Subject: Gait trainer for our rehabilitation clinics

Hello,

We equip rehabilitation clinics and want our own treadmill gait trainer: body-weight support from above and powered orthoses that move the patient's hips and knees. Two therapists now move the legs by hand and tire within minutes. We expect to place 40 machines a year. It is a premium product: safety and uptime come before price.

Patients weigh up to 135 kg and are 1.6 to 2.0 m tall, with hips 320 to 450 mm wide and 350 to 450 mm from hip joint to knee. Many arrive in wheelchairs up to 600 mm wide, which must roll on to the belt so that the machine can lift them out. One therapist must be able to fit the machine to a patient without tools.

We need walking at up to 3 km/h on at least 1.4 x 0.6 m of belt. The hip should move from 15° back to 30° forward, and the knee from straight to 70°. Toes must not drag. Weight relief should be adjustable from 20 to 70 kg and stay within 50 N while the pelvis rises and falls 50 mm. We want to read the patient's own effort at each joint.

Patient and therapist must each be able to stop everything. The belt must stop before a foot is carried off its rear end. In a power cut we must be able to free the legs and lower the patient. Handrails must adjust in height and take a 500 N stumble at the grip.

The space is 4.0 x 2.0 m under a 3.2 m ceiling. During transfers, equipment may also use the open floor to the patient's right. We can't drill the floor, which takes a 750 kg machine. Supply is one 230 V, 16 A socket. IEC 60601-1 applies. Patient and operator each get our standard 24-inch monitor with a VESA 100 mount.

Regards,
Head of Equipment

---

**What the patient asks of the machine**

A 135 kg patient puts about 1,350 N on the rope. One leg of his weighs about 22 kg, with its centre 0.47 m below the hip. Held straight at 30° it needs 22 × 9.81 × 0.47 × sin 30° = 51 N m, or about 65 N m with the orthosis. The hip joint lies at about 0.51 of body height, so hip height above the belt runs from about 815 to 1,020 mm.

**Getting a wheelchair in and the legs out of its way**

The chair comes from behind, up a ramp. A fixed frame behind the patient would block it, so the orthoses hang on a gate that swings 165° to the patient's right. The legs and their carrier weigh about 460 N and hang 1.16 m from the hinge. That is 530 N m, or 700 N at each end of a 760 mm stile, which suits a welded frame of steel tube. A conical pin latches the gate without play, and its switch enables the leg drives.

The ramp falls at 8.8°, or 280 in 1,810 mm, steeper than I'd like. At 1 in 12 the 280 mm rise would need 3.4 m of slope and break the 4.0 m limit. With 0.3 m less slope it would fall at 10.6°, and 155 kg of patient and chair would need a push of 280 N. At 8.8° they still need 155 × 9.81 × sin 8.8° = 233 N.

**Carrying the pelvis**

The pelvis must rise and fall without tilting the hip drives, so two 520 mm arms, 300 mm apart, form a parallelogram. It goes 17° down, which is 520 × sin 17° = 152 mm, and up to 70° for parking. A counterweight would add some 47 kg to the gate. A gas spring and an overhead cord balancer float the legs instead, to within an estimated 60 N at rest. In walking their inertia adds up to 47 kg × 2.2 m/s² = 103 N.

Each hip unit rolls on two 25 mm hardened rods, which sets the pads 290 to 510 mm apart. The arms allow no sideways pelvic sway, a compromise in how natural the gait feels, which the clinics have yet to judge.

**Four equal leg drives**

A servo and reducer on the joint axis is the obvious layout. The servo alone is 80 mm long, and the covers are 98 mm wide inside, which leaves 18 mm for reducer and bearings. I lay the servo beside a ball screw that pushes and pulls a crank.

- **Force:** 0.64 N m on a 5 mm lead gives 2π × 0.64 / 0.005 × 0.85 = 684 N, and 2,030 N at the 1.9 N m peak.
- **Hip:** the 76 mm crank has a 70 mm lever at full flexion, for 48 N m rated and 142 peak. At full extension the lever is 61 mm, for 42 and 124 N m. The 65 N m hold is a short load, under half the peak. At 38° forward a lug on the thigh link meets a 12 mm pin between the hip plates, which takes 142 N m / 40 mm = 3.6 kN. Without it the screw's tail would run into the ball nut 5° further on.
- **Knee:** the 60 mm crank has a 46 mm lever at both ends of travel, for 31 N m rated and 92 peak. An 8 kg shank and foot at 70° need 8 × 9.81 × 0.3 × sin 70° = 22 N m, plus about 6 for the orthosis.

A load cell in each actuator reads the patient's effort. The screws can be driven backwards and have no brakes, so the legs move by hand without power.

**Fitting the legs to the patient**

The thigh is a 6061 bar sliding between two 8 mm plates, indexed every 12 mm from 340 to 460 mm. At the hip's highest torque, 2,030 N × 76 mm = 154 N m, the bar sees at most 76 MPa across its index holes, or about 190 at their edges with a notch factor of 2.5. 6061-T6 yields at 240 MPa; the bar's fatigue life is still to be worked out. Shank length, pads, the calf cuff's height and the cuffs' places on their rods are set by hand levers.

The cuffs sit on 14 mm rods that reach in behind the leg. With the shortest thigh, 154 N m is 917 N at a cuff 168 mm below the hip. The cuff stands 115 mm inside the rod's clamp, so the flatted rod carries 105 N m / 231 mm³ = 455 MPa. Stainless 304 would bend; 42CrMo4 hardened to 36 HRC holds, as it yields near 950 MPa.

Powered ankles would put motors at the far end of the shank. Two springs per foot lift the toes instead.

**Relief that follows each step**

A 70 kg weight stack has too much inertia. At 1.5 steps a second and ±25 mm it accelerates at 2.2 m/s², which adds 155 N. I use a moving sheave in the rope, pulled down by two 3.4 N/mm springs. Pelvic travel of ±25 mm moves the sheave ±12.5 mm and changes the rope force by ±43 N. A load pin measures the force, and an electric cylinder corrects it. The controller works out the pelvis's acceleration from the cylinder's encoder and has the cylinder offset the legs' 103 N as well. That is 206 N at the sheave, or 292 N with the springs' 86, of the 600 N it is rated for. A screw jack stretches the springs by 41 to 226 mm at mid-stroke, for 14 to 78 kg of relief.

The winch needs 1,350 N × 44 mm = 59 N m of its 80 rated. A worm gear would hold the patient up in a power cut, so the gear is helical bevel with a power-off brake. A red handle releases that brake, and a centrifugal brake lowers the patient at 0.1 m/s.

The overhead arm is two 8 mm steel webs, 152 mm high. At 1,350 N × 1.02 m they stay near 22 MPa, a tenth of S235's yield strength. The patient hangs inside the base's levelling feet, so nothing is bolted to the floor.

**A belt that doesn't rub**

A smooth belt sliding on a deck at a friction of 0.2 would drag with 270 N. Through its belt drive the motor gives 18 N m / 71.3 mm = 252 N continuously. So 70 aluminium slats ride on track rollers, carried by two toothed belts. With 2 kN at mid-span, a slat sees 299 N m / 2,550 mm³ = 117 MPa, of the 170 that 6063-T6 bears before it yields. The 7 mm flange alone would see 680 MPa, hence the bulb-ended web below it.

The motor turns at only about 530 rpm at top speed. It is chosen for torque, and most of its 1,500 W goes unused.

**Handrails that don't twist**

A 500 N sideways push at the grip's tip acts 706 mm from the post: 353 N m. Friction on a 38 mm tube would need 18.6 kN, beyond a hand lever. A feather key takes the twist: 353 N m at 16 mm is 22 kN, or about 80 MPa on the 68 x 4 mm flank of the tube's keyway, whose 304 steel gives way at about 200. The lever only holds the height.

**Making forty a year**

- **Frame, column and gate:** S235 sheet and tube, laser-cut, folded or sawn, then welded. Bores and threads that must line up are drilled in jigs.
- **Joint parts:** milled or laser-cut 6061, with turned steel axles and ground, case-hardened pins.
- **Hip covers:** thermoformed ABS. Four halves come from two mirrored shapes, with glued-in bosses.
- **Thigh shells:** sintered PA12, because their bosses and hub dome are built in. At 80 of each half a year, an injection mould isn't justified.
- **Slats:** 2,800 a year, sawn from one aluminium profile.

**Power, stops and cables**

A 3,600 VA medical isolating transformer feeds 1,500 W for the belt, 1,600 W at 48 V and 240 W at 24 V. The treadmill motor's cable has a floor tube to itself, away from the 24 V leads. Leg cables follow the lower arm in a duct and loop freely at the hips.

Stop buttons sit on both handrails and the operator's desk. A light barrier lies 328 mm ahead of the ramp's lip. From 0.97 m/s the belt needs 0.97 × (0.05 + 0.25) = 0.29 m. If the controller fails to slow it, the relay cuts the drive only after 0.5 s, or about 0.5 m, which is past the lip. So the relay's instant contact must also trip the drive's own quick stop. The barrier stops belt and legs only, so the hoist still works during a transfer.

**Assembly and service**

The slat belts are endless, so the shafts go through them first. The cross tubes then slide in through windows in the left channel and are bolted. Slats are screwed on from outside. Column, arm and gate follow; shims under the gate take up weld tolerance. Once the machine stands level, thread lock on the feet's studs and their jam nuts keep them from working loose. Actuators are built on the bench, and the legs slide on to the cross rods. Side panels slide out and the column has three doors. Changing a slat belt means stripping the treadmill, so uptime isn't shown yet: the belts' life and the hours for a change have to be worked out.

**Check against the brief**

- **135 kg:** winch and arm met by calculation; hoist proof load, and the hip drives' heating with the heaviest legs, to be tested.
- **1.6 to 2.0 m tall:** met for hip height. The tallest patient hangs about 50 mm clear with shortened risers, to be tested.
- **Hips and thighs:** met, 290 to 510 and 340 to 460 mm. A tall patient with longer thighs can't use the orthoses. At 0.245 of body height, thighs pass 460 mm from about 1.88 m, so the clinics must say whether they need a longer thigh bar.
- **600 mm wheelchair:** met for width, with 668 mm between the post feet. The steep ramp needs an attendant, two for a heavy patient, and its strength under chair, patient and attendant is to be tested. The slope stays open until the clinics agree to the second attendant or allow a longer ramp.
- **One therapist, no tools:** hip width, leg lengths, pads, the calf cuff's height and the cuffs' places on their rods are set by hand. A set screw at the calf cuff would need a key, so a clamp lever holds it. Set-up by one person to be tested.
- **Speed and belt:** met, 3.5 km/h. The belt's flat run is 1,736 x 700 mm, and 1,433 mm of it lies ahead of the light barrier. Three slats fewer in each run would leave 1,265 mm there and miss the 1.4 m while walking.
- **Joint travel:** met, hip 19° back to 38° forward, knee 0 to 80°.
- **Toe clearance:** to be tested.
- **Relief:** range met, 14 to 78 kg. Steadiness within 50 N to be tested, as friction adds to the springs' 43 N. The legs' inertia alone would exceed the 50 N, so the cylinder has to offset that too.
- **Joint effort:** measured at all four joints; accuracy to be tested.
- **Stops, belt end, power cut:** provided for, except that the relay's instant contact has yet to be wired to the treadmill drive's quick stop; each to be tested.
- **Handrails:** height adjusts by 280 mm; 500 N to be proof-loaded.
- **Space:** met with the gate shut, about 3.96 x 1.8 m and 2.85 m high. The gate swings clear of the ramp, whose kerbs reach 317 mm: the parked legs have their hips at 1,654 mm and hang 952 mm below them, which leaves 702 mm, and the gate's hose lies at 580 mm.
- **No floor fixings:** none used; stability with the gate swung open to be tested.
- **750 kg:** estimated at 640 kg, to be weighed.
- **Socket:** the average of about 900 W fits. The 48 V supply can deliver 83 A, or 4 kW, for 5 s, so peaks on the 16 A breaker are to be tested.
- **IEC 60601-1:** to be tested.
- **Monitors:** met, two VESA 100 mounts.
- **40 a year, premium price:** processes suit the volume; not costed.

The weakest spot is the relief springs. At 890 N hooks would bend at 16 × 890 × 59 / (π × 7³) = 780 MPa before allowing for curvature. So the springs have screwed-in end plugs, which slide into open slots in the two carriages and are held by lock nuts. That leaves 8 × 890 × 59 / (π × 7³) = 390 MPa of shear in the coils, or 460 with curvature. The springs' life must still be tested and a replacement interval set. If one breaks, the carriage's upper stop limits the patient's drop to 140 mm. That isn't shown to be harmless, so the controller must set the cylinder's brake as soon as the load pin shows the loss.

design.py (build123d, millimetres) builds the pieces and their assembly, and ends with product, the parts list, where each made piece names the folder of its shop programs. Its other words: bodies: what moves as one, the first standing still; joins: how the copies of a body hold; joints: a tree, each at 0 in the pose drawn; stops: copies that meet at the end of a range; loops: pins that close a linkage; couples: gears, screws, belts and cables; springs: their two ends; cables: drawn only; order: each copy with the way it comes from, and how far; show: about six seconds of the product at work; slings: cloth or cord fast to two bodies; carries: the load of its use; yearly: how many are made in a year; spec: the ratings, loads, sizes and flows of such a product; drives: what moves each axis; tools: tool points with their payload. Part 1 of 6:

FILE: design.py
"""Treadmill gait rehabilitation exoskeleton: slat treadmill, weight support, swing gate and two powered leg orthoses.

The patient faces -x and his left is -y. Leg pieces lie in XZ with x to the rear, and their pins run along Y.
"""
import math
from contextlib import contextmanager
from functools import cache

from build123d import *


# ---------------------------------------------------------------- sizes: treadmill
DECK = 275  # top of the slats
SHAFT_Z, FRONT_X, SHAFT_D = 185, -983, 25
SLAT_PITCH, SLAT_W, SLAT_L, SLATS_IN_RUN, SLATS_IN_TURN = 56, 54, 700, 31, 4
RUN = SLAT_PITCH * SLATS_IN_RUN
REAR_X = FRONT_X + RUN
PULLEY_R, BELT_R, SLAT_T, TREAD_T = 70.6, 74, 7, 9  # HTD 8M, 56 teeth
BELT_Y, BELT_W, SLAT_SCREW_Y, SLAT_WEB_Y = 293, 50, 313, 290
WEB_Y, WEB_T, FLANGE_Y, CHANNEL_Z = 356, 5, 415, 50  # side channels
COVER_Y, COVER_T, COVER_R, COVER_SEAM_X, COVER_END_X, NOSE_R = 440, 3, 27, -868, 818, 97
COVER_TOP = DECK + COVER_T
PANEL_SCREWS = [(x, 385) for x in (-828, -404, 20, 480, 750)]
CAP_SCREWS = [(-933, 378), (-890, 392), (-933, 406)]
BEARING_BOLT, RAIL_SCREW_Z = 49.5, 240  # UCFL205
RAIL_SCREWS = [FRONT_X + 112 + 168 * k for k in range(10)]
ROLLER_D, ROLLER_PITCH, ROLLERS = 26, 28, 57
TRACK_W, TRACK_H, TRACK_Z, TRACK_END = 50, 30, 235, 76  # the rollers' rail, and its ends from the shafts
RETURN_D, RETURN_PITCH, RETURN_ROLLERS = 32, 250, 6  # under the lower run: with 400 N in each belt it sags 3 mm between them
CROSS_TUBES, FEET_X, FOOT_Y = (-560, -30, 480), (-788, 640), 382
FLOOR_TUBES, FRONT_TUBE_X, FLOOR_Z = (446, 526, 770), -908, 30
CONDUIT, CABLE_WAY = (CROSS_TUBES[2], SHAFT_Z), 24  # the cross tube that carries cables; holes that pass a plug
CROSS_END_T, CROSS_FLANGE_T, CROSS_END_SCREW, CROSS_FLANGE_SCREW = 12, 6, (20, 10), (44, 16)  # the cross tubes' bolted ends
FLOOR_TUBE_Y, FLOOR_TUBE_L = -425, 1345
LEAD_X, MOTOR_LEAD_X = FLOOR_TUBES[1] + 15, FLOOR_TUBES[2] + 15  # two floor tubes are the ducts to the column, for 24 V and for 230 V
LEAD_IN_Y, MOTOR_LEAD_IN_Y, LEAD_OUT_Y = 391, 30, 785  # where the cables enter and leave them
TREAD_MOTOR, TREAD_BELT_Y = (924, 140), 398  # x and z of the motor; the belt's near edge
BARRIER_X, BARRIER_Y = 450, 380  # the beam lies 328 ahead of the ramp's lip; from 0.97 m/s the belt stops in 292 (50 ms, then a ramp of 0.5 s)
RAMP_X, RAMP_KNEE_X, RAMP_END_X, RAMP_SLOPE, RAMP_KERB, RAMP_T = 820, 914, 2640, 8.8, 311, 4
RAMP_BOLTS = [(845, 72), (925, 72)]
LIP_X, LIP_ROOM, LIP_BEARER, LIP_RIBS = REAR_X + 25, 99, (847, 40, 60), range(-345, 346, 115)  # room: the radius left to the turning slats; the bearer's x, width and height

# ---------------------------------------------------------------- sizes: posts, handrails, pole
POST_X, POST_FOOT_Y, POST_Y, POST_D, POST_TOP = 355, 392, 490, 60, DECK + 621
FOOT_D, FOOT_H, FOOT_SCREWS = 116, 44, [(x, y) for x in (-40, 40) for y in (-12, 12)]
INNER_D, GUIDE_L, RAIL_Z, RAIL_TRAVEL = 38, 90, DECK + 905, (-230, 50)
BEAM_L, BEAM_W, BEAM_H, BEAM_T, GRIP_D, FOAM_D = 406, 40, 50, 3, 25, 38
ROOT_W, ROOT_H, ROOT_SOCKET, RAIL_MARKS = 50, 70, 25, (40, 215)  # marks: under the root block
POLE_X, POLE_Y, POLE_FOOT_Z, POLE_SLEEVE_Z, SCREEN_Z, SCREEN_TURN = -1191, -410, 265, DECK + 496, DECK + 1520, 22

# ---------------------------------------------------------------- sizes: column and weight support
COLUMN_X, COLUMN_Y, COLUMN_W, COLUMN_D, COLUMN_T = 690, 600, 340, 230, 4  # y is the face toward the treadmill
COLUMN_Z, COLUMN_TOP, CAP_T, JIB_H = 77, 2660, 12, 160
PLATE_Y = COLUMN_Y + COLUMN_T + 12  # back of the two mounting plates
ROPE_Y, ROPE_D, SHEAVE_R, DRUM_R = 720, 8, 60, 44  # to the rope's centre
LOW_SHELF_Z, PRELOAD_Z, CARRIAGE_Z, HIGH_SHELF_Z, WINCH_Z = 950, 1138, 1665, 1960, 2290
SHELF_T, GUIDE_X, SPRING_X, RELIEF_TRAVEL, PRELOAD_TRAVEL = 15, 108, 54, 35, (-127, 58)
HANGER_X, HANGER_Z, HOOK_X, HOOK_Y = 25, DECK + 2010, 100, 205
# The winch's travel, with the moving sheave at mid-stroke. At the top and with that sheave down, the rope's eye stays 25 under its grommet;
# with it up and the risers shortened by 110, a patient of 2000 mm still hangs 50 over the slats
HOIST = (-175, 650)
CHEST_Z, WAIST_Z, HARNESS_W, RISER_Y = DECK + 1140, DECK + 1005, 340, 110
BUCKLE_Y, STRAP_BUCKLE_Y = 34, 24  # from a buckle's middle to its bars

# ---------------------------------------------------------------- sizes: gate, parallelogram, pelvis
GATE_X, GATE_Y, GATE_LOW, GATE_HIGH, GATE_SWING = 1025, 560, DECK + 410, DECK + 1170, 165
GATE_TUBE, GATE_BAR_H, SPINE_W = 80, 60, 50
STOP_R, STOP_ANGLE, LATCH_R, LATCH_ANGLE = 55, 330, 100, 150  # stop pin and latch, from the hinge
CABINET_X, CABINET_L, CABINET_W, CABINET_Z, CABINET_H = 888, 230, 164, DECK + 340, 860
PIVOT_X, PIVOT_Z, ARM_L, ARM_GAP, ARM_W, ARM_H, LIFT = 945, DECK + 770, 520, 300, 45.5, 40, (-17, 70)
CHEEK_T, PIVOT_D, PIVOT_FLATS, PARK_R = 10, 16, 19, 45
DUCT_X, DUCT_T, DUCT_DROP, DUCT_SCREWS = (-440, -240), 1.5, 14, [(x, -11) for x in (-425, -340, -255)]  # under the lower arm, from its rear pivot
STRUT_FOOT, STRUT_LUG = (26, 34), (-85, -25)  # the gas spring's eyes, from the lower and the upper pivot: 239 apart at the lowest, 346 when parked
STRUT_SHUT, STRUT_STROKE, STRUT_EYE_L = 235, 125, 27  # shut, from eye to eye
CROSS_X, CROSS_Z, CROSS_D, CROSS_END = 360, (35, -85), 25, 260  # from the hip axis
BLOCK_L, HIP_WIDTH, HIP_PAD_T = 130, (-40, 70), 25  # each side's travel sets the pads 290 to 510 apart
BACK_DEPTH, BACK_ROD_D, BACK_ROD_L, STEM_LEVER = (-20, 40), 18, 110, 10  # the back pad's travel forward
PELVIS_DEPTH = (-5, 55)  # the same for the pelvic pad, whose face lies 136 to 76 behind the hip axis

# ---------------------------------------------------------------- sizes: legs
HIP_X, HIP_Z, LEG_Y = 10, DECK + 890, 262
POSE = {-1: (-11.5, 11), 1: (30, 5)}  # hip and knee flexion, left and right
HIP_RANGE, KNEE_RANGE = (-19, 38), (0, 80)
THIGH, THIGH_RANGE, THIGH_STEP, THIGH_BAR_L = 364, (340, 460), 12, 292
SHANK, SHANK_RANGE = 313, (300, 400)
HUB_R, EYE_R, PLATE_T, HIP_GAP, KNEE_GAP, BAR_W, RIB_W = 30, 13, 8, 66, 30, 22, 9
HIP_CRANK, HIP_TAIL = (34, -68), (258, -20)
KNEE_CRANK_R, KNEE_CRANK_ANGLE, KNEE_TAIL = 60, 140, (-48, 245)
SEAT_D, AXLE_D, AXLE_END_D, READ_R = 42, 20, 14, 25.5  # joint bearings; track of the joint encoder
JOINT_BEARING_W, SHIM_T = 12, 2
RIB_SCREWS, CATCH_Z, THIGH_STOP_Z, THIGH_CUFF_Z, KNEE_BOARD_Z = (60, 140, 240), 200, 225, 172, 103
HIP_PILLARS = [(CROSS_X + x, z) for x in (-15, 15) for z in (0, -50)]
HIP_BOARD, BOARD_HOLE, BOARD_T, BOARD_R, SENSOR_BOARD = (305, -45), 21, 1.6, 2, (36, 52)
SENSOR_SCREWS, SENSOR_PLUGS = [(0, s * BOARD_HOLE) for s in (-1, 1)], {"drive": (0, -13.4), "cell": (-9, 13.4), "head": (8, 13.4)}
SHELL_DOT, HIP_KNOB, HIP_COVER_SCREW, HIP_NOTCH = (-62, 149), (270, -120), (235, 38), (112, -66)
SHELL_WALL, SHELL_SCREW, SHELL_WINDOW = 3, (5, 57), ((8, 183), (8, 199), 14)
SHELL_EDGE = [(0.4, 0), (8, 0.45), (16, 1), (24, 2), (32, 3.8), (39, 6.8), (45, 11.8), (49, 17.5), (51.3, 23.7), (52, 30)]  # height over the seam, inset
SHELL = [(47, 0), (43, 62), (46, 135), (41, 200), (22, 250), (-20, 272), (-68, 267), (-112, 242), (-143, 200), (-154, 148),
         (-153, 98), (-144, 52), (-123, 4), (-94, -44), (-56, -75), (-12, -82), (28, -55)]
HIP_COVER = [(-57, 0), (-41, -40), (0, -57), (55, -60), (105, -78), (135, -118), (175, -150), (240, -160), (310, -156), (375, -146), (415, -112),
             (424, -50), (423, 20), (408, 70), (360, 93), (290, 95), (215, 93), (135, 84), (60, 68), (0, 57), (-41, 40)]
SHANK_TUBE, SHANK_TUBE_Z, SHANK_SCREWS, SLIDER_W, SLIDER_TOP = 25, (-272, -45), (-58, -80), 20.6, -105
LIFTER_Z, LIFTER_X, SHANK_CUFF_Z, SHANK_CLAMP_Z, ROD_Y, CUFF_ROD_D = -125, -185, -152, -222, 24, 14
ROD_FLAT, ROD_LEGS, ROD_WALL = CUFF_ROD_D / 2 - 1.5, (160, 180), 18  # from a cuff rod's axis to its flats, and to the face that its lever goes into
CUFFS = {"thigh": (78, 80, 45), "calf": (58, 76, 80), "ankle": (42, 70, 100)}  # radius, height, and the degrees that the shell wraps each way
CUFF_T = {"thigh": 4, "calf": 3, "ankle": 3}  # aluminium: at most 35 MPa at a drive's rated torque and 105 at its peak
CUFF_FLAT, TAPE_T = 24, 1.5
THIGH_IN, SHANK_IN, FOOT_W = 148, 127, 90  # from the leg's plane in to the patient's leg
STRAP_L, COIL_L, COIL_R, EYE_H = 182, 60, 9, 17
LIFTER_TIP, SLING_Y, HEEL_X, HEEL_Z = 32, FOOT_W / 2 - 4.5, 235, -50  # the rod's upturned tip; the sling's sides; the heel, from the sling's eyes

# ---------------------------------------------------------------- sizes: leg actuator, down from its tail pin
EYE_L, EYE_T, FORK_W, PIN_D, CELL_L, CYLINDER_D, CYLINDER_BORE = 28, 12, 12.4, 10, 14, 24, 16
HOUSING_Z, MOTOR_FACE_Z, HOUSING_END_Z, NUT_BEARING_Z, NUT_FLANGE_Z = -139, -148, -157, -141, -172
MOTOR_X, MOTOR_W, MOTOR_PCD, SCREW_D, SCREW_L, SCREW_LEAD, DRIVE_PULLEY_R = -57.5, 60, 70, 12, 110, 5, 20.1
CYLINDER_SCREWS, CYLINDER_GAP = [(x, y) for x in (-14, 14) for y in (-22, 22)], 0.8
BELT_TAKE_UP, PULLEY_SCREW_Z = 0.75, NUT_FLANGE_Z + 7
HOUSING_X, BELT_COVER_H, BELT_COVER_SCREWS = 25, 25, [(19.5, y) for y in (-24.5, 24.5)]

STEEL, STAINLESS, SHAFT_STEEL = "mild steel S235", "stainless steel 304", "steel C45"
ALU, ALU_SHEET, ALU_PROFILE = "aluminium 6061-T6", "aluminium 5052-H32", "aluminium 6063-T6"
WHITE, BLACK, WEBBING = "white paint", "black plastic", "black fabric"


# ================================================================ features
X, Y, Z = Vector(1, 0, 0), Vector(0, 1, 0), Vector(0, 0, 1)
CUT = Mode.SUBTRACT
PITCH = {3: 0.5, 4: 0.7, 5: 0.8, 6: 1, 8: 1.25, 10: 1.5, 12: 1.75, 16: 2}
CLEAR = {3: 3.4, 4: 4.5, 5: 5.5, 6: 6.6, 8: 9, 10: 11, 12: 13.5}
PIECES, MAKERS, SHEETS = {}, {}, []


def piece(name, entry):
    """Lists a piece. Its shape carries a work sheet with its stock and its holes; drilled=False gives it before the holes."""
    def listed(build):
        @cache
        def make(drilled=True):
            SHEETS.append({"holes": [], "drilled": drilled})
            shape = build()
            shape.sheet = SHEETS.pop()
            return shape
        make.name, make.entry, MAKERS[name] = name, entry, make
        return make
    return listed


def made(name, material, finish, **more):
    return piece(name, {"folder": name.lower().replace(" ", "_"), "material": material, "finish": finish, **more})


def bought(name, what, **more):
    return piece(name, {"bought": what, **more})


def thread(d, start, end, male=False, pitch=None):
    return {"male": male, "d": d, "pitch": pitch or PITCH[d], "from": list(start), "to": list(end)}


def polar(r, angle, centre=(0, 0)):
    return centre[0] + r * math.cos(math.radians(angle)), centre[1] + r * math.sin(math.radians(angle))


def circle_of(count, d, start=0, centre=(0, 0)):
    return [polar(d / 2, start + 360 * k / count, centre) for k in range(count)]


def at_z(points, z):
    return [(x, y, z) for x, y in points]


def at_y(points, y):
    return [(x, y, z) for x, z in points]


def corners(x, y):
    return [(a, b) for a in (-x, x) for b in (-y, y)]


def outline(points):
    """A face through corners (x, y) or (x, y, radius)."""
    spots, ends = [Vector(p[0], p[1]) for p in points], []
    for k, p in enumerate(points):
        u, v = (spots[k - 1] - spots[k]).normalized(), (spots[(k + 1) % len(spots)] - spots[k]).normalized()
        r, half = p[2] if len(p) > 2 else 0, math.radians(u.get_angle(v)) / 2
        ends.append((spots[k] + u * (r / math.tan(half)), r and spots[k] + (u + v).normalized() * (r / math.sin(half) - r), spots[k] + v * (r / math.tan(half))))
    return joined(ends)


def hull(circles):
    """A face round circles (x, y, radius), taken anticlockwise as a belt runs; a negative radius is a hollow."""
    normals = []
    for (x0, y0, r0), (x1, y1, r1) in zip(circles, circles[1:] + circles[:1]):
        normals.append(math.degrees(math.atan2(y1 - y0, x1 - x0) - math.acos((r0 - r1) / math.hypot(x1 - x0, y1 - y0))))
    ends = []
    for k, (x, y, r) in enumerate(circles):
        a, sweep = normals[k - 1], (normals[k] - normals[k - 1]) % 360 - 360 * (r < 0)
        ends.append((Vector(polar(r, a, (x, y))), r and Vector(polar(r, a + sweep / 2, (x, y))), Vector(polar(r, a + sweep, (x, y)))))
    return joined(ends)


def joined(ends):
    edges = []
    for (a, middle, b), following in zip(ends, ends[1:] + ends[:1]):
        if isinstance(middle, Vector):
            edges.append(Edge.make_three_point_arc(a, middle, b))
        if (following[0] - b).length > 1e-6:
            edges.append(Edge.make_line(b, following[0]))
    return Face(Wire(edges))


def rectangle(x0, x1, y0, y1, r=0):
    return outline([(x0, y0, r), (x1, y0, r), (x1, y1, r), (x0, y1, r)])


def slot(a, b, width):
    return hull([(*a, width / 2), (*b, width / 2)])


def arc_slot(r, start, end, width):
    """A slot round the origin, between two angles."""
    def tip(angle, way):
        return [Vector(polar(width / 2, angle + turn, polar(r, angle))) for turn in ((0, 90, 180) if way > 0 else (180, 270, 360))]
    first, last = tip(start, -1), tip(end, 1)
    sides = [(first[2], Vector(polar(r + width / 2, (start + end) / 2)), last[0]), (last[2], Vector(polar(r - width / 2, (start + end) / 2)), first[0])]
    return joined([first, sides[0], last, sides[1]])


def disc(d, centre=(0, 0)):
    return Face(Wire.make_circle(d / 2, Plane((*centre, 0))))


def upright(face, z0, z1, mode=Mode.ADD):
    """A sketch in XY, extruded from z0 to z1."""
    extrude(face.moved(Location((0, 0, z0))), z1 - z0, dir=Z, mode=mode)


def across(face, y0, y1, mode=Mode.ADD):
    """A sketch in XZ, extruded from y0 to y1."""
    extrude(face.moved(Location((0, y0, 0), (90, 0, 0))), y1 - y0, dir=Y, mode=mode)


def lengthwise(face, x0, x1, mode=Mode.ADD):
    """A sketch in YZ, extruded from x0 to x1."""
    extrude(face.moved(Plane.YZ.offset(x0).location), x1 - x0, dir=X, mode=mode)


def block(x0, x1, y0, y1, z0, z1, mode=Mode.ADD):
    with Locations(((x0 + x1) / 2, (y0 + y1) / 2, (z0 + z1) / 2)):
        Box(abs(x1 - x0), abs(y1 - y0), abs(z1 - z0), mode=mode)


def rounds(d, starts, along, length, mode=Mode.ADD):
    with Locations(*[Plane(p, z_dir=along) for p in starts]):
        Cylinder(d / 2, length, align=(Align.CENTER, Align.CENTER, Align.MIN), mode=mode)


def turned(profile, axis=Z):
    """A solid of revolution through (radius, height)."""
    SHEETS[-1].update(profile=profile, axis=axis)
    revolve(outline(profile).moved(Location((0, 0, 0), (90, 0, 0))) if axis == Z else outline(profile), Axis((0, 0, 0), axis))


def ring(bore, d, z0, z1, lead=0, axis=Z):
    """A turned bush, or a pin if the bore is 0, with its outer edges broken by lead."""
    rim = [(d / 2 - lead, z0), (d / 2, z0 + lead), (d / 2, z1 - lead), (d / 2 - lead, z1)] if lead else [(d / 2, z0), (d / 2, z1)]
    turned([(bore / 2, z0), *rim, (bore / 2, z1)], axis)


def holes(d, mouths, along, depth, kind="drill", lead=0, pilot=0, point=False, pitch=0):
    """Holes from their mouths. kind: drill, flat (counterbore), ream, seat (bored) or tap; pilot: depth of the tap drill."""
    core = d - pitch
    wall = [(0, -0.01), (d / 2 + lead, -0.01), (d / 2 + lead, 0), (d / 2, lead)] if lead else [(0, 0), (d / 2, 0)]
    wall += [(d / 2, depth), (core / 2, depth), (core / 2, pilot)] if pilot else [(d / 2, depth)]
    wall.append((0, (pilot or depth) + 0.3 * core * point))
    SHEETS[-1]["holes"] += [dict(at=Vector(p), along=Vector(along), d=d, depth=depth, kind=kind, lead=lead, pilot=pilot, point=point, pitch=pitch) for p in mouths]
    if SHEETS[-1]["drilled"]:
        tool = Solid.revolve(outline(wall).moved(Location((0, 0, 0), (90, 0, 0))), 360, Axis.Z)
        add([tool.moved(Plane(p, z_dir=along).location) for p in mouths], mode=CUT)


def tapped(d, mouths, along, depth, blind=False, pitch=None):
    pitch = pitch or PITCH[d]
    holes(d, mouths, along, depth, "tap", pilot=(depth + 3 * pitch) * blind, point=blind, pitch=pitch)


def sawn(kind, z0, z1, centre=(0, 0), **sizes):
    """A length of stock along Z: round (d), tube (d, wall), rect (w, h), box (w, h, wall, r) or polygon (outline)."""
    SHEETS[-1].update(section={"type": kind, **sizes}, span=(z0, z1), centre=centre)
    w, h, r, wall = sizes.get("w", 0) / 2, sizes.get("h", 0) / 2, sizes.get("r", 0), sizes.get("wall")
    upright(outline(sizes["outline"]) if kind == "polygon" else disc(sizes["d"]) if "d" in sizes else rectangle(-w, w, -h, h, r).moved(Pos(*centre)), z0, z1)
    if wall:
        upright(disc(sizes["d"] - 2 * wall) if "d" in sizes else rectangle(wall - w, w - wall, wall - h, h - wall, r - wall), z0, z1, CUT)


def folded(start, heading, moves, t, w0, w1, plane=Plane.XY):
    """A sheet folded along its middle line in the plane, from w0 to w1 across it. moves: lengths, and bends (angle to the left, inner radius)."""
    SHEETS[-1].update(fold=dict(start=start, heading=heading, moves=moves, t=t, plane=plane))
    sides, p, a = ([], []), start, heading
    for move in moves:
        if isinstance(move, tuple):
            turn = math.copysign(90, move[0])
            centre = polar(move[1] + t / 2, a + turn, p)
            spots = [(polar(move[1] + t / 2, a - turn + move[0] * f, centre), a + move[0] * f) for f in (0, 0.5, 1)]
        else:
            spots = [(p, a), (polar(move, a, p), a)]
        for edges, side in zip(sides, (90, -90)):
            through = [polar(t / 2, way + side, q) for q, way in spots]
            edges.append(Edge.make_three_point_arc(*through) if len(through) == 3 else Edge.make_line(*through))
        p, a = spots[-1]
    ends = [Edge.make_line(polar(t / 2, way + 90, q), polar(t / 2, way - 90, q)) for q, way in ((start, heading), (p, a))]
    extrude(Face(Wire([ends[0], *sides[0], ends[1], *sides[1][::-1]])).moved(plane.offset(w0).location), w1 - w0, dir=plane.z_dir)


def folded_through(points, t, w0, w1, plane=Plane.XY, then=()):
    """The same, by the corners (x, y, inner radius) of its middle line, and then by further moves."""
    ways = [math.degrees(math.atan2(b[1] - a[1], b[0] - a[0])) for a, b in zip(points, points[1:])]
    turns = [0, *((b - a + 180) % 360 - 180 for a, b in zip(ways, ways[1:])), 0]
    backs = [abs(math.tan(math.radians(turn / 2))) * (p[2] + t / 2) if turn else 0 for p, turn in zip(points, turns)]
    moves = []
    for k in range(len(ways)):
        moves += [math.dist(points[k][:2], points[k + 1][:2]) - backs[k] - backs[k + 1]] + ([(turns[k + 1], points[k + 1][2])] if turns[k + 1] else [])
    folded(points[0][:2], ways[0], [*moves, *then], t, w0, w1, plane)


def bent(points, radius, d, wall=0, closed=False):
    """Rod or tube along the corners of its centre line, bent to one radius."""
    SHEETS[-1].update(path=dict(points=[Vector(p) for p in points], radius=radius, d=d, wall=wall))
    with BuildLine(mode=Mode.PRIVATE) as path:
        FilletPolyline(*points, radius=radius, close=closed)
    line = path.wire()
    section = Plane(line @ 0, z_dir=line % 0)
    sweep(Face(Wire.make_circle(d / 2, section), [Wire.make_circle(d / 2 - wall, section)] if wall else []), line)


def pebble(points, rows):
    """Half of a smooth shell: its outline in XZ, drawn in by the inset of each row (y, inset)."""
    spots = [Vector(x, 0, z) for x, z in points]
    inward = [(spots[(k + 1) % len(spots)] - spots[k - 1]).normalized().cross(Y) for k in range(len(spots))]
    knots = list(range(len(spots) + 1))
    return Solid.make_loft([Wire([Edge.make_spline([p + n * inset + Y * y for p, n in zip(spots, inward)], periodic=True, parameters=knots)]) for y, inset in rows])


def shell_room(points):
    """The inside of a shell, one wall under its skin; it runs on past the seam with 3 degrees of draft."""
    slopes = [0, *(math.atan2(b[1] - a[1], b[0] - a[0]) for a, b in zip(SHELL_EDGE, SHELL_EDGE[2:])), math.pi / 2]
    rows = [(y - SHELL_WALL * math.sin(slope), inset + SHELL_WALL * math.cos(slope)) for (y, inset), slope in zip(SHELL_EDGE, slopes)]
    return pebble(points, [(y, SHELL_WALL + 0.055 * y) for y in (-15, -7.5)] + rows)


def toothed(r, teeth, pitch, z0, z1):
    """The rim of a timing pulley."""
    rounds(2 * r, [(0, 0, z0)], Z, z1 - z0)
    rounds(0.6 * pitch, at_z(circle_of(teeth, 2 * r - 0.25 * pitch), z0), Z, z1 - z0, CUT)


def endless(circles, t, z0, z1):
    """The back of a toothed belt round its pulleys (x, y, radius)."""
    upright(hull([(x, y, r + t) for x, y, r in circles]), z0, z1)
    upright(hull(circles), z0, z1, CUT)


# ================================================================ standard parts
HEADS = {"cap": ("ISO4762", {3: 5.5, 4: 7, 5: 8.5, 6: 10, 8: 13, 10: 16, 12: 18}), "button": ("ISO7380", {4: 7.6, 5: 9.5, 6: 10.5, 8: 14, 10: 17.5}), "hexagon": ("ISO4017", {8: 13, 12: 18})}
KEYS = {3: 2.5, 4: 3, 5: 4, 6: 5, 8: 6, 10: 8, 12: 10}
NUTS = {6: (10, 5.2, 7), 8: (13, 6.8, 9.2), 10: (16, 8.4, 11.4), 12: (18, 10.8, 14.4)}
WASHERS = {4: (4.3, 9, 0.8), 8: (8.4, 16, 1.6)}
THICK_WASHERS = {10: (10.5, 28, 4), 12: (13, 35, 5)}
BUSH_T, BARREL_D = 2, 6.5


def hexagon(flats):
    return outline(circle_of(6, flats / math.cos(math.pi / 6)))


@cache
def screw(kind, d, length, black=False, in_abs=False):
    """A cap, button head, hexagon or set screw. Each step shakes the machine, so all are bought coated with adhesive; it cracks ABS, which takes a nylon patch."""
    @bought(f"{'Black ' + kind if black else kind.capitalize()} screw M{d}x{length} with {'nylon patch' if in_abs else 'thread lock'}", f"{HEADS[kind][0] if kind in HEADS else 'ISO4026'} M{d}x{length}", finish="blackened steel" if black else "stainless steel")
    def make_screw():
        head, high = (HEADS[kind][1][d] / 2, d if kind == "cap" else 0.55 * d) if kind in HEADS else (0, 0)
        top = {"cap": [(head, 0.9 * d), (0.9 * head, d)], "button": [(head, 0.15 * high), (0.85 * head, 0.55 * high), (0.45 * head, high)]}.get(kind)
        with BuildPart() as p:
            turned([(0, -length), (d / 2 - 0.4, -length), (d / 2, 0.4 - length), (d / 2, 0), *([(head, 0), *top] if top else []), (0, high)])
            if kind == "hexagon":
                upright(hexagon(2 * head), 0, 0.64 * d)
            else:
                upright(hexagon(KEYS[d] * (1 if kind == "cap" else 0.65)), high - (0.55 if kind == "cap" else 0.35) * d, high, CUT)
        return p.part
    return make_screw


@cache
def lock_nut(d):
    @bought(f"Lock nut M{d}", f"ISO7040 M{d}", finish="stainless steel")
    def make_lock_nut():
        flats, high, collar = NUTS[d]
        with BuildPart() as p:
            upright(hexagon(flats), 0, high)
            rounds(flats - 1, [(0, 0, high)], Z, collar - high)
            holes(d, [(0, 0, 0)], Z, collar)
        return p.part
    return make_lock_nut


@bought("Jam nut M12", "ISO4032 M12", finish="zinc steel")
def make_jam_nut():
    flats, high, _ = NUTS[12]
    with BuildPart() as p:
        upright(hexagon(flats), 0, high)
        holes(12, [(0, 0, 0)], Z, high)
    return p.part


@bought("Clinch nut M4", "CLINCH M4", finish="zinc steel")
def make_clinch_nut():
    with BuildPart() as p:
        turned([(2, -0.9), (2.7, -0.9), (2.7, 0), (3.95, 0), (3.95, 2), (2, 2)])
    return p.part


@cache
def plain(name, what, bore, d, length, finish="stainless steel", **more):
    """A bought washer, ring, spacer or pin that stands on z = 0."""
    @bought(name, what, finish=finish, **more)
    def make_plain():
        with BuildPart() as p:
            ring(bore, d, 0, length, 0 if bore else d / 10)
        return p.part
    return make_plain


def washer(d):
    return plain(f"Washer M{d}", f"ISO7089 M{d}", *WASHERS[d])


def thick_washer(d):
    return plain(f"Thick washer M{d}", f"hardened washer DIN 6340 for M{d}", *THICK_WASHERS[d], "blackened steel")


def spring_pin(d, length):
    """As it sits; free, it is 0.5 to 0.8 over its hole."""
    return plain(f"Spring pin {d}x{length}", f"slotted spring pin ISO 8752 {d} x {length}", 0.62 * d, d + 0.04, length, "blackened steel", material="spring steel")


def spacer(name, bore, d, length):
    """A turned distance tube."""
    @made(name, ALU, "aluminium")
    def make_spacer():
        with BuildPart() as p:
            ring(0, d, 0, length, 0.5)
            holes(bore, [(0, 0, length)], -Z, length)
        return p.part
    return make_spacer


@cache
def bush(bore, length):
    """A flanged plain bearing to ISO 2795, its body below z = 0; wall and flange are equally thick."""
    r, end = bore / 2 + BUSH_T, BUSH_T - length

    @bought(f"Flanged bush {bore}x{length}", f"flanged sintered bronze bush {bore} x {2 * r:g} x {length}", finish="bronze", material="sintered bronze")
    def make_bush():
        with BuildPart() as p:
            turned([(bore / 2, end), (r - 0.3, end), (r + 0.02, end + 0.6), (r + 0.02, 0), (r + BUSH_T, 0), (r + BUSH_T, BUSH_T), (bore / 2, BUSH_T)])
        return p.part
    return make_bush


@cache
def grommet(bore, hole, t):
    """A cable grommet in a wall from z = 0 to t; it is pushed in from above."""
    @bought(f"Grommet {bore}x{t}", f"cable grommet, bore {bore}, for a hole of {hole} in {t} mm sheet", finish="black rubber", material="rubber")
    def make_grommet():
        r = hole / 2
        with BuildPart() as p:
            turned([(bore / 2, -2), (r, -2), (r + 1.5, 0), (r, 0), (r, t), (r + 3, t), (r + 2, t + 2), (bore / 2, t + 2)])
        return p.part
    return make_grommet


@cache
def lever(d, length, reach, finish="stainless steel"):
    """A clamp screw with a bent lever; its tip is the origin."""
    @bought(f"Clamp lever M{d}x{length}", f"clamp lever with stud M{d}x{length}, lever {reach} mm", finish=finish, material=STAINLESS, threads=[thread(d, (0, 0, length), (0, 0, 0), True)])
    def make_lever():
        with BuildPart() as p:
            turned([(0, 0), (d / 2 - 0.6, 0), (d / 2, 0.6), (d / 2, length), (d, length), (d, length + 1.7 * d), (0.7 * d, length + 2 * d), (0, length + 2 * d)])
            bent([(0, 0, length + d), (0.7 * reach, 0, length + 1.4 * d), (reach, 0, length + 0.6 * d)], 2 * d, 0.9 * d)
        return p.part
    return make_lever


@cache
def plunger(name, d, thread_l, body_l, pin_d, reach, taper=0):
    """An index plunger, its shoulder on z = 0: the body, and the pin with its knob. taper: what a conical pin loses in radius over its reach; its cone seats with 2 mm of stroke to spare."""
    what = f"index plunger M{d}x1.5, hardened {'conical ' * bool(taper)}pin {pin_d}, spring loaded, with {'a 24 V switch that closes in the last 4 mm of its stroke' if taper else 'rest position'}"

    @bought(f"{name} body", what, finish="stainless steel", material=STAINLESS, threads=[thread(d, (0, 0, 0), (0, 0, -thread_l), True, 1.5)])
    def make_plunger_body():
        with BuildPart() as p:
            ring(0, d, -thread_l, body_l)
            upright(hexagon(d + 2), 0, 6)
            holes(pin_d + 0.05, [(0, 0, body_l)], -Z, thread_l + body_l)
        return p.part

    @bought(f"{name} pin", what, finish=BLACK, material="hardened shaft steel")
    def make_plunger_pin():
        tip, r, knob = -thread_l - reach, pin_d / 2, body_l + 2 * bool(taper)
        with BuildPart() as p:
            turned([(0, tip), *([(r - taper, tip), (r, -thread_l)] if taper else [(r - 0.6, tip), (r, tip + 0.6)]), (r, knob), (d / 2, knob), (d / 2, knob + 6), (d - 1, knob + 10), (d - 1, knob + 15), (d - 4, knob + 17), (0, knob + 17)])
        return p.part
    return make_plunger_body, make_plunger_pin


@cache
def hex_spacer(name, d, flats, length, stud, depth):
    """A stud below z = 0, and a thread in its top."""
    @bought(name, f"hexagon spacer M{d} x {length:g}, male and female", finish="zinc steel", material=STEEL, threads=[thread(d, (0, 0, 0), (0, 0, -stud), True), thread(d, (0, 0, length), (0, 0, length - depth))])
    def make_hex_spacer():
        with BuildPart() as p:
            upright(hexagon(flats), 0, length)
            rounds(d, [(0, 0, 0)], -Z, stud)
            holes(d, [(0, 0, length)], -Z, depth)
        return p.part
    return make_hex_spacer


NUT_FLANGE_R = 7


@cache
def flange_nut(name, barrel):
    """Its flange lies under z = 0; the screw comes from the barrel's end."""
    @bought(name, f"flanged press-in nut M5, ribbed barrel {BARREL_D} x {barrel:g}, flange {2 * NUT_FLANGE_R}", finish="zinc steel", material=STEEL, threads=[thread(5, (0, 0, barrel), (0, 0, -1.6))])
    def make_flange_nut():
        with BuildPart() as p:
            turned([(2.5, -1.6), (NUT_FLANGE_R, -1.6), (NUT_FLANGE_R, 0), (BARREL_D / 2, 0), (BARREL_D / 2, barrel), (2.5, barrel)])
        return p.part
    return make_flange_nut


@cache
def module(name, what, w, h, deep, grams, finish="dark grey paint"):
    """A boxed electrical unit on z = 0, with a lug at each end and a terminal strip on its front."""
    @bought(name, what, finish=finish, grams=grams)
    def make_module():
        with BuildPart() as p:
            upright(rectangle(-w / 2, w / 2, -h / 2, h / 2, 2), 0, deep - 8)
            block(-10, 10, -h / 2 - 13, h / 2 + 13, 0, 2)
            block(-6, 6, 8 - h / 2, h / 2 - 8, deep - 8, deep)
            holes(CLEAR[4], at_z(lugs(h), 2), -Z, 2)
        return p.part
    return make_module


def lugs(h, centre=(0, 0)):
    return [(centre[0], centre[1] + s * (h / 2 + 7)) for s in (-1, 1)]


# ================================================================ leg actuator: four alike
SERVO = "servo motor 48 V 200 W, 60 mm flange, 0.64 N m rated, 1.9 N m peak, 4500 rpm, with absolute encoder"
BALL_SCREW, NUT_BEARING = "ball screw 12 x 5 with wipers and machined ends; its nut's thread is coated with thread lock", "angular contact ball bearing 71806 30 x 42 x 7"
CYLINDER_Z = -EYE_L - CELL_L
MOTOR_SCREWS = circle_of(4, MOTOR_PCD, 45)
make_needle_bearing = plain("Needle bearing", "drawn cup needle bearing HK1012 10 x 14 x 12", PIN_D, 14, EYE_T, "steel", grams=5)
make_pin_washer = plain("Pin washer", "large washer 5.3 x 15 x 1.2", 5.3, 15, 1.2)
make_nut_bearing_inner = plain("Nut bearing inner ring", NUT_BEARING, 30, 35, 7, grams=11)
make_nut_bearing_outer = plain("Nut bearing outer ring", NUT_BEARING, 35.2, SEAT_D, 7, grams=14)
JOINT_BEARING = "angular contact ball bearing 7004-B-2RS 20 x 42 x 12, 40 degrees, sealed"
make_joint_bearing_inner = plain("Joint bearing inner ring", JOINT_BEARING, AXLE_D, 27, JOINT_BEARING_W, grams=22)
make_joint_bearing_outer = plain("Joint bearing outer ring", JOINT_BEARING, 27.04, SEAT_D, JOINT_BEARING_W, grams=46)
make_encoder_ring = plain("Encoder ring", "magnetic encoder ring 46 x 56 x 1.5, adhesive", 46, 56, 1.5, "black rubber", grams=5)
make_end_washer = plain("End washer", "large washer 8.4 x 30 x 2", 8.4, 30, 2)
make_shell_washer = plain("Shell washer", "ISO7089 M8", *WASHERS[8], "blackened steel")
make_bearing_shim = plain("Bearing shim", "support washer DIN 988 20 x 26 x 2", 20.1, 26, SHIM_T)
make_board_spacer = plain("Board spacer", "nylon spacer 3.2 x 6 x 5", 3.2, 6, 5, "white plastic", material="PA6")


@made("Actuator eye", SHAFT_STEEL, "blackened steel")
def make_actuator_eye():
    """Its needle bearing also keeps housing and screw from turning. The tail eye is bonded on its stud and clocked by a shim"""
    w = EYE_T / 2
    with BuildPart() as p:
        across(hull([(0, 0, 11), (-w - 6, -14, -6), (-w, -EYE_L, 0), (w, -EYE_L, 0), (w + 6, -14, -6)]), -w, w)
        holes(13.98, [(0, w, 0)], -Y, EYE_T, "ream", 0.3)
        tapped(8, [(0, 0, -EYE_L)], Z, 14, True)
    return p.part


def actuator_pin(name, length):
    """The race of a needle bearing, case-hardened and ground; a washer at each end keeps it in."""
    @made(name, "case-hardening steel 16MnCr5", "steel")
    def make_actuator_pin():
        with BuildPart() as p:
            ring(0, PIN_D - 0.02, 0, length, 0.5)
            tapped(5, [(0, 0, 0)], Z, 8, True)
            tapped(5, [(0, 0, length)], -Z, 8, True)
        return p.part
    return make_actuator_pin


@bought("Load cell", "in-line load cell 2.5 kN, 2 mV/V, M8 studs", finish="stainless steel", grams=45,
        threads=[thread(8, (0, 0, 0), (0, 0, 12), True), thread(8, (0, 0, -CELL_L), (0, 0, -CELL_L - 10), True)])
def make_load_cell():
    with BuildPart() as p:
        turned([(0, -CELL_L - 10), (4, -CELL_L - 10), (4, -CELL_L), (12.5, -CELL_L), (12.5, 0), (4, 0), (4, 12), (0, 12)])
    return p.part


@made("Guide cylinder", ALU, "aluminium")
def make_guide_cylinder():
    """Guides the screw's tail; its flange stays clear of the housing, so that its spigot clamps the nut bearings."""
    r, spigot, under = CYLINDER_D / 2, SEAT_D / 2 - 0.02, HOUSING_Z + CYLINDER_GAP
    with BuildPart() as p:
        turned([(0, NUT_BEARING_Z + 4), (19, NUT_BEARING_Z + 4), (19, NUT_BEARING_Z), (spigot - 0.3, NUT_BEARING_Z), (spigot, NUT_BEARING_Z + 0.3), (spigot, under),
                (MOTOR_W / 2, under), (MOTOR_W / 2, HOUSING_Z + 8), (r + 1, HOUSING_Z + 8), (r, HOUSING_Z + 9), (r, CYLINDER_Z - 0.5), (r - 0.5, CYLINDER_Z), (0, CYLINDER_Z)])
        for s in (-1, 1):
            block(s * 24.5, s * 32, -32, 32, HOUSING_Z - 1, HOUSING_Z + 9, CUT)
        holes(CYLINDER_BORE, [(0, 0, NUT_BEARING_Z + 4)], Z, CYLINDER_Z - 12 - NUT_BEARING_Z - 4, "seat", 0.5)
        tapped(8, [(0, 0, CYLINDER_Z)], -Z, 12)
        holes(CLEAR[4], at_z(CYLINDER_SCREWS, HOUSING_Z + 8), -Z, HOUSING_Z + 8 - under)
    return p.part


@made("Nut housing", ALU, "aluminium")
def make_nut_housing():
    """Carries the nut bearings, and the servo on a 60 mm flange; its 50 mm pilot slides in a slot to tension the belt."""
    half, step = MOTOR_W / 2, MOTOR_X + MOTOR_W / 2 + 1
    with BuildPart() as p:
        upright(rectangle(MOTOR_X - half, HOUSING_X, -half, half, 6), HOUSING_END_Z, HOUSING_Z)
        block(MOTOR_X - half, step, -half, half, MOTOR_FACE_Z, HOUSING_Z, CUT)
        upright(slot(*[(MOTOR_X + s * BELT_TAKE_UP, 0) for s in (-1, 1)], 50.1), HOUSING_END_Z, HOUSING_Z, CUT)
        holes(38, [(0, 0, HOUSING_Z)], -Z, HOUSING_Z - HOUSING_END_Z, "flat")
        holes(SEAT_D, [(0, 0, HOUSING_Z)], -Z, HOUSING_Z - NUT_BEARING_Z + 14, "seat", 0.4)
        tapped(4, [(MOTOR_X + x, y, HOUSING_END_Z) for x, y in MOTOR_SCREWS], Z, MOTOR_FACE_Z - HOUSING_END_Z)
        tapped(4, at_z(CYLINDER_SCREWS, HOUSING_Z), -Z, 10, True)
        tapped(3, at_z(BELT_COVER_SCREWS, HOUSING_END_Z), Z, 7, True)
    return p.part


@made("Belt cover", "PA12", "black paint")
def make_belt_cover():
    """Keeps fingers from the belt; it comes off over the eye."""
    floor = HOUSING_END_Z - BELT_COVER_H
    with BuildPart() as p:
        for inset, mode in ((0, Mode.ADD), (2, CUT)):
            rounded = [(HOUSING_X - 6, s * (MOTOR_W / 2 - 6), 6 - inset) for s in (-1, 1)]
            upright(hull([*rounded, (MOTOR_X, 0, 27 - inset)]), floor + inset, HOUSING_END_Z, mode)
        rounds(9.6, at_z(BELT_COVER_SCREWS, floor), Z, BELT_COVER_H)
        rounds(CLEAR[3], at_z(BELT_COVER_SCREWS, floor), Z, BELT_COVER_H, CUT)
        rounds(27, [(0, 0, floor)], Z, 2, CUT)
    return p.part


@made("Nut sleeve", SHAFT_STEEL, "blackened steel")
def make_nut_sleeve():
    """A key in its slot holds it while the ball nut is screwed in and draws pulley and bearings against the collar. The pulley's set screw seats in the dimple."""
    with BuildPart() as p:
        turned([(0, NUT_FLANGE_Z + 0.5), (14.5, NUT_FLANGE_Z + 0.5), (15, NUT_FLANGE_Z + 1.5), (15, NUT_BEARING_Z), (17, NUT_BEARING_Z), (17, NUT_BEARING_Z + 3), (0, NUT_BEARING_Z + 3)])
        tapped(24, [(0, 0, NUT_FLANGE_Z + 0.5)], Z, NUT_BEARING_Z + 2.5 - NUT_FLANGE_Z, pitch=1.5)
        block(-2.6, 2.6, -18, 18, NUT_BEARING_Z + 0.5, NUT_BEARING_Z + 3, CUT)
        holes(4.1, [(15, 0, PULLEY_SCREW_Z)], -X, 0.6, point=True)
    return p.part


@bought("Ball nut", BALL_SCREW, finish="steel", grams=75, threads=[thread(24, (0, 0, 0), (0, 0, 25), True, 1.5)])
def make_ball_nut():
    with BuildPart() as p:
        ring(0, 24, 0, 25)
        upright(hexagon(36), -4, 0)
        holes(SCREW_D + 0.05, [(0, 0, 25)], -Z, 29)
    return p.part


@bought("Ball screw", BALL_SCREW, finish="steel", grams=95, threads=[thread(8, (0, 0, 0), (0, 0, -12), True), thread(8, (0, 0, SCREW_L), (0, 0, SCREW_L + 11), True)])
def make_ball_screw():
    with BuildPart() as p:
        turned([(0, -12), (4, -12), (4, 0), (SCREW_D / 2, 0), (SCREW_D / 2, SCREW_L), (4, SCREW_L), (4, SCREW_L + 11), (0, SCREW_L + 11)])
    return p.part


@made("Tail bush", "phosphor bronze", "bronze")
def make_tail_bush():
    with BuildPart() as p:
        ring(0, CYLINDER_BORE - 0.06, 0, 12, 0.5)
        tapped(8, [(0, 0, 12)], -Z, 12)
    return p.part


@bought("Nut pulley", "timing pulley HTD 5M, 26 teeth, bore 30, tapped M4 between two teeth", finish="aluminium", material=ALU,
        threads=[thread(4, (DRIVE_PULLEY_R, 0, PULLEY_SCREW_Z - NUT_FLANGE_Z), (14, 0, PULLEY_SCREW_Z - NUT_FLANGE_Z))])
def make_nut_pulley():
    with BuildPart() as p:
        toothed(DRIVE_PULLEY_R, 26, 5, 0, 14)
        rounds(34.5, [(0, 0, 14)], Z, 3)
        holes(30.02, [(0, 0, 17)], -Z, 17)
        holes(4, [(DRIVE_PULLEY_R, 0, PULLEY_SCREW_Z - NUT_FLANGE_Z)], -X, 8)
    return p.part


@bought("Servo pulley", "timing pulley HTD 5M, 26 teeth, flanged, bore 11", finish="aluminium", material=ALU, threads=[thread(4, (0, 12, -3.5), (0, 5, -3.5))])
def make_servo_pulley():
    with BuildPart() as p:
        toothed(DRIVE_PULLEY_R, 26, 5, 1, 13)
        rounds(45, [(0, 0, 0), (0, 0, 13)], Z, 1)
        rounds(24, [(0, 0, -7)], Z, 7)
        holes(11, [(0, 0, 14)], -Z, 21)
        holes(4, [(0, 12, -3.5)], -Y, 12)
    return p.part


@bought("Drive belt", "toothed belt HTD 245-5M-9", finish="black rubber", material="rubber CR")
def make_drive_belt():
    with BuildPart() as p:
        endless([(0, 0, DRIVE_PULLEY_R), (MOTOR_X, 0, DRIVE_PULLEY_R)], 1.8, 2.5, 11.5)
    return p.part


@bought("Servo stator", SERVO, finish="black paint", grams=720)
def make_servo_stator():
    half = MOTOR_W / 2
    with BuildPart() as p:
        upright(rectangle(-half, half, -half, half, 6), 0, 62)
        for x, y in corners(half, half):
            upright(rectangle(x - 10.5, x + 10.5, y - 10.5, y + 10.5, 5), 7, 62, CUT)
        turned([(0, 62), (26, 62), (26, 76), (22, 80), (0, 80)])
        rounds(49.98, [(0, 0, 0)], -Z, 3)
        holes(CLEAR[5], at_z(MOTOR_SCREWS, 7), -Z, 7)
        holes(11.05, [(0, 0, -3)], Z, 72)
        holes(31, [(0, 0, 13)], Z, 38)
    return p.part


@bought("Servo rotor", SERVO, finish="steel", grams=180)
def make_servo_rotor():
    with BuildPart() as p:
        turned([(0, -30), (5, -30), (5.5, -29.5), (5.5, 14), (15, 14), (15, 50), (5.5, 50), (5.5, 68), (0, 68)])
        block(-6, 6, 5, 6, -30, -10, CUT)
    return p.part


def bare_board(size, screws):
    upright(rectangle(-size[0] / 2, size[0] / 2, -size[1] / 2, size[1] / 2, BOARD_R), 0, BOARD_T)
    holes(3.2, at_z(screws, BOARD_T), -Z, BOARD_T)


@made("Sensor board", "FR4", "green plastic")
def make_sensor_board():
    """Amplifier for one load cell."""
    with BuildPart() as p:
        bare_board(SENSOR_BOARD, SENSOR_SCREWS)
    return p.part


@bought("Read head", "absolute magnetic encoder read head 24 V, nose 8 mm", finish=BLACK, grams=12)
def make_read_head():
    """Reads the encoder ring through a window in the plate."""
    with BuildPart() as p:
        upright(slot((0, -11), (0, 11), 10), 0, 4)
        ring(0, 9.6, -PLATE_T, 0)
        holes(CLEAR[3], [(0, s * 11, 4) for s in (-1, 1)], -Z, 4)
    return p.part


# ================================================================ hip
HIP_HUB_T, BLOCK_Y = HIP_GAP - 2 * SHIM_T, LEG_Y - HIP_GAP / 2 - PLATE_T  # from the centre line to the slide block's outer face
make_width_stop = hex_spacer("Width stop", 8, 13, BLOCK_Y - BLOCK_L + HIP_WIDTH[0] - SPINE_W / 2 - CHEEK_T, 14, 10)
LINEAR_D, LINEAR_L, BLOCK_RECESS = 35, 40, BLOCK_Y + HIP_WIDTH[1] - CROSS_END  # the recess takes the rod's end washer at the greatest width
BLOCK_CLAMP_Y, BLOCK_RIM, BLOCK_R = (BLOCK_RECESS + BLOCK_L) / 2, 24, 12  # the rim is from a rod's axis
YOKE_T, YOKE_SLOT, YOKE_PLAY, YOKE_FLOAT = 16, 16.2, 0.25, 1  # its play round the rod, and over the slot's floor
HIP_LUG, HIP_LUG_R, HIP_LUG_ANGLE, HIP_STOP_D, HIP_STOP_L = 41, 6, 70, 12, 80  # the thigh link's lug, and the pin that it meets at full flexion
HIP_STOP = polar(HIP_LUG_R + HIP_STOP_D / 2 + 0.12, HIP_LUG_ANGLE - HIP_RANGE[1] - 90, polar(HIP_LUG - 1, HIP_LUG_ANGLE - HIP_RANGE[1]))
make_linear_bushing = plain("Linear bushing", f"linear ball bushing KH2540-PP {CROSS_D} x {LINEAR_D} x {LINEAR_L}, sealed, static load 2.2 kN", CROSS_D, LINEAR_D + 0.04, LINEAR_L, "steel", grams=66)
make_hip_pillar = spacer("Hip pillar", 8.5, 16, HIP_GAP)
make_hip_tail_spacer = spacer("Hip tail spacer", PIN_D + 0.2, 16, (HIP_GAP - FORK_W) / 2)
make_knee_tail_spacer = spacer("Knee tail spacer", PIN_D + 0.2, 16, (KNEE_GAP - FORK_W) / 2)
make_hip_tail_pin = actuator_pin("Hip tail pin", HIP_GAP + 2 * PLATE_T)
make_knee_tail_pin = actuator_pin("Knee tail pin", KNEE_GAP + 2 * PLATE_T)
make_hip_crank_pin = actuator_pin("Hip crank pin", KNEE_GAP)


def axle(gap):
    """Its pilots locate the two plates, and its shoulders part them."""
    r, end, tip = AXLE_D / 2, AXLE_END_D / 2 - 0.01, gap / 2 + PLATE_T - 0.5
    half = [(r, gap / 2 - 0.5), (r - 0.5, gap / 2), (end, gap / 2), (end, tip - 0.5), (end - 0.5, tip), (0, tip)]
    with BuildPart() as p:
        turned([(a, -b) for a, b in half[::-1]] + half)
        for s in (-1, 1):
            tapped(8, [(0, 0, s * tip)], -s * Z, 14, True)
    return p.part


@made("Hip axle", SHAFT_STEEL, "blackened steel")
def make_hip_axle():
    return axle(HIP_GAP)


@made("Knee axle", SHAFT_STEEL, "blackened steel")
def make_knee_axle():
    return axle(KNEE_GAP)


def joint_holes(tail, board):
    """What hip and thigh plates share: axle, tail pin, read head and sensor board."""
    holes(AXLE_END_D, [(0, 0, 0)], Y, PLATE_T, "ream")
    holes(PIN_D, at_y([tail], 0), Y, PLATE_T, "ream")
    holes(10, [(READ_R, 0, 0)], Y, PLATE_T)
    tapped(3, [(READ_R, 0, s * 11) for s in (-1, 1)] + [(board[0], 0, board[1] + s * BOARD_HOLE) for s in (-1, 1)], Y, PLATE_T)

@made("Hip plate", ALU, "aluminium")
def make_hip_plate():
    with BuildPart() as p:
        across(hull([(0, 0, 36), (150, -88, -50), (268, -118, 18), (CROSS_X + 4, CROSS_Z[1] - 3, 28), (CROSS_X + 4, CROSS_Z[0], 28), (230, 42, 16)]), 0, PLATE_T)
        across(outline([(70, -18, 8), (205, -18, 8), (205, 30, 8), (70, 20, 8)]), 0, PLATE_T, CUT)
        across(outline([(224, -48, 8), (280, -48, 8), (280, -98, 8), (256, -98, 8)]), 0, PLATE_T, CUT)
        joint_holes(HIP_TAIL, HIP_BOARD)
        holes(34, [(CROSS_X, 0, z) for z in CROSS_Z], Y, PLATE_T)
        holes(HIP_STOP_D, at_y([HIP_STOP], 0), Y, PLATE_T, "ream")
        holes(8.5, at_y(HIP_PILLARS, 0), Y, PLATE_T)
        tapped(8, at_y([HIP_KNOB, HIP_COVER_SCREW], 0), Y, PLATE_T)
    return p.part


@made("Slide block", ALU, "aluminium")
def make_slide_block():
    """Rolls on the cross rods, on two ball bushings each, to set the hip width; y = 0 lies on the hip plate."""
    middle = sum(CROSS_Z) / 2
    upper = CROSS_Z[0] - middle
    with BuildPart() as p:
        across(rectangle(-BLOCK_RIM, BLOCK_RIM, -upper - BLOCK_RIM, upper + BLOCK_RIM, BLOCK_R), 0, BLOCK_L)
        block(-BLOCK_RIM, BLOCK_RIM, BLOCK_CLAMP_Y - YOKE_SLOT / 2, BLOCK_CLAMP_Y + YOKE_SLOT / 2, upper - BLOCK_RIM - YOKE_FLOAT, upper + BLOCK_RIM, CUT)
        mouths = [(0, 0, z - middle) for z in CROSS_Z]
        holes(LINEAR_D, mouths, Y, BLOCK_RECESS + LINEAR_L, "seat", 0.5)
        holes(LINEAR_D, [(x, BLOCK_L, z) for x, _, z in mouths], -Y, LINEAR_L, "seat", 0.5)
        holes(CROSS_D + 1, [(x, BLOCK_L, z) for x, _, z in mouths], -Y, BLOCK_L - BLOCK_RECESS - LINEAR_L, "flat")
        tapped(8, [(x - CROSS_X, 0, z - middle) for x, z in HIP_PILLARS], Y, 21, True)
        tapped(8, [(0, BLOCK_L, -middle)], -Y, 17, True)
    return p.part


@made("Clamp yoke", ALU, "aluminium")
def make_clamp_yoke():
    """Floats in the slide block's slot, so that the lever squeezes the upper rod against it and not against the ball bushings."""
    with BuildPart() as p:
        across(outline([(-BLOCK_RIM, -BLOCK_RIM), (BLOCK_RIM, -BLOCK_RIM), (BLOCK_RIM, BLOCK_RIM, BLOCK_R), (-BLOCK_RIM, BLOCK_RIM, BLOCK_R)]), -YOKE_T / 2, YOKE_T / 2)
        holes(CROSS_D + 2 * YOKE_PLAY, [(0, YOKE_T / 2, 0)], -Y, YOKE_T, "flat")
        tapped(8, [(0, 0, BLOCK_RIM)], -Z, 16)
    return p.part


COVER_CUTS = [(outline([(-70, 12), (-70, -110), (150, -110), (100, -40)]), 21), (slot(HIP_NOTCH, (HIP_NOTCH[0] - 60, HIP_NOTCH[1] - 22), 44), 53)]  # sketch, and depth from the seam
ROD_NOTCH = outline([HIP_NOTCH, (215, -104, 20), (190, -175), (HIP_NOTCH[0], -175)])  # the thigh cuff's rod swings in here when a short thigh is extended
LINER_CUTS = COVER_CUTS + [(ROD_NOTCH, 53), (slot((HIP_BOARD[0], -150), (HIP_BOARD[0], -170), 40), 26), (rectangle(CROSS_X - 26, CROSS_X + 26, CROSS_Z[1] - 26, CROSS_Z[0] + 26, 13), 53)]
make_cover_boss = spacer("Cover boss", CLEAR[8], 22, SHELL_EDGE[-1][0] - SHELL_WALL - HIP_GAP / 2 - PLATE_T)


def hip_cover(side, cuts):
    """The half on that side of the leg's plane; a liner lets the slide block, the cuff rod and the cables through."""
    with BuildPart() as p:
        add(pebble(HIP_COVER, SHELL_EDGE))
        add(shell_room(HIP_COVER), mode=CUT)
        for sketch, depth in cuts:
            across(sketch, -1, depth, CUT)
        if side < 0:
            mirror(about=Plane.XZ, mode=Mode.REPLACE)
        holes(CLEAR[8], at_y([HIP_KNOB, HIP_COVER_SCREW], side * SHELL_EDGE[-1][0]), -side * Y, SHELL_WALL)
    return p.part


@made("Left hip cover", "ABS", "white plastic")
def make_left_hip_cover():
    return hip_cover(-1, COVER_CUTS)


@made("Right hip cover", "ABS", "white plastic")
def make_right_hip_cover():
    return hip_cover(1, COVER_CUTS)


@made("Left hip liner", "ABS", "white plastic")
def make_left_hip_liner():
    return hip_cover(1, LINER_CUTS)


@made("Right hip liner", "ABS", "white plastic")
def make_right_hip_liner():
    return hip_cover(-1, LINER_CUTS)


@made("Notch guard", "rubber", "black rubber")
def make_notch_guard():
    """Edges the notch where the cable leaves the hip cover."""
    with BuildPart() as p:
        folded((-16, -20), 0, [16, (180, 18), 16], 4, -6, 6, Plane.XZ)
    return p.part


@bought("Cover knob", "knurled knob with stud M8x20", finish=BLACK, material="PA6", threads=[thread(8, (0, 0, 0), (0, 0, -20), True)])
def make_cover_knob():
    with BuildPart() as p:
        turned([(0, -20), (4, -20), (4, 0), (9, 0), (9, 5), (17, 7), (17, 25), (14, 29), (0, 29)])
    return p.part


@made("Hip pad", "foam", "black foam")
def make_hip_pad():
    with BuildPart() as p:
        across(slot((0, 0), (40, 0), 70), -HIP_PAD_T / 2, HIP_PAD_T / 2)
    return p.part


PELVIC_Y, PELVIC_Z = LEG_Y - SHELL_EDGE[-1][0] - 1, HIP_COVER_SCREW[1]
PELVIC_BUCKLE = (-70, HIP_PAD_T + 6 - PELVIC_Y)


def pelvic_strap(side, corners_, then):
    """From the screw in that side's liner, forward inside the hip pad."""
    x, y = HIP_COVER_SCREW[0], side * PELVIC_Y
    inside = side * (PELVIC_Y - HIP_PAD_T - 2)
    folded_through([(x + 25, y), (x - 30, y, 20), (95, inside, 20), (corners_[0][0], inside, corners_[0][1]), *corners_[1:]], 2, PELVIC_Z - 19, PELVIC_Z + 19, then=then)
    holes(8.5, [(x, y + side, PELVIC_Z)], -side * Y, 2)


@made("Pelvic belt", "fabric", WEBBING)
def make_pelvic_belt():
    """From the right liner round the patient's front, and through the buckle's adjuster."""
    x, y = PELVIC_BUCKLE[0] - STRAP_BUCKLE_Y, PELVIC_BUCKLE[1] + 4
    with BuildPart() as p:
        pelvic_strap(1, [(x - 24, 80), (x - 24, y, 20), (x, y)], [(-180, 3), 3, (-90, 28), 160])
    return p.part


@made("Pelvic tab", "fabric", WEBBING)
def make_pelvic_tab():
    """Sewn shut round the pelvic belt's buckle."""
    with BuildPart() as p:
        pelvic_strap(-1, [(PELVIC_BUCKLE[0] + STRAP_BUCKLE_Y, 0)], [(-180, 3), 55])
    return p.part


# ================================================================ thigh
def bearing_seats(thick):
    for s in (-1, 1):
        holes(SEAT_D - 0.02, [(0, s * thick / 2, 0)], -s * Y, JOINT_BEARING_W, "seat", 0.5)
    holes(37, [(0, thick / 2, 0)], -Y, thick, "flat")
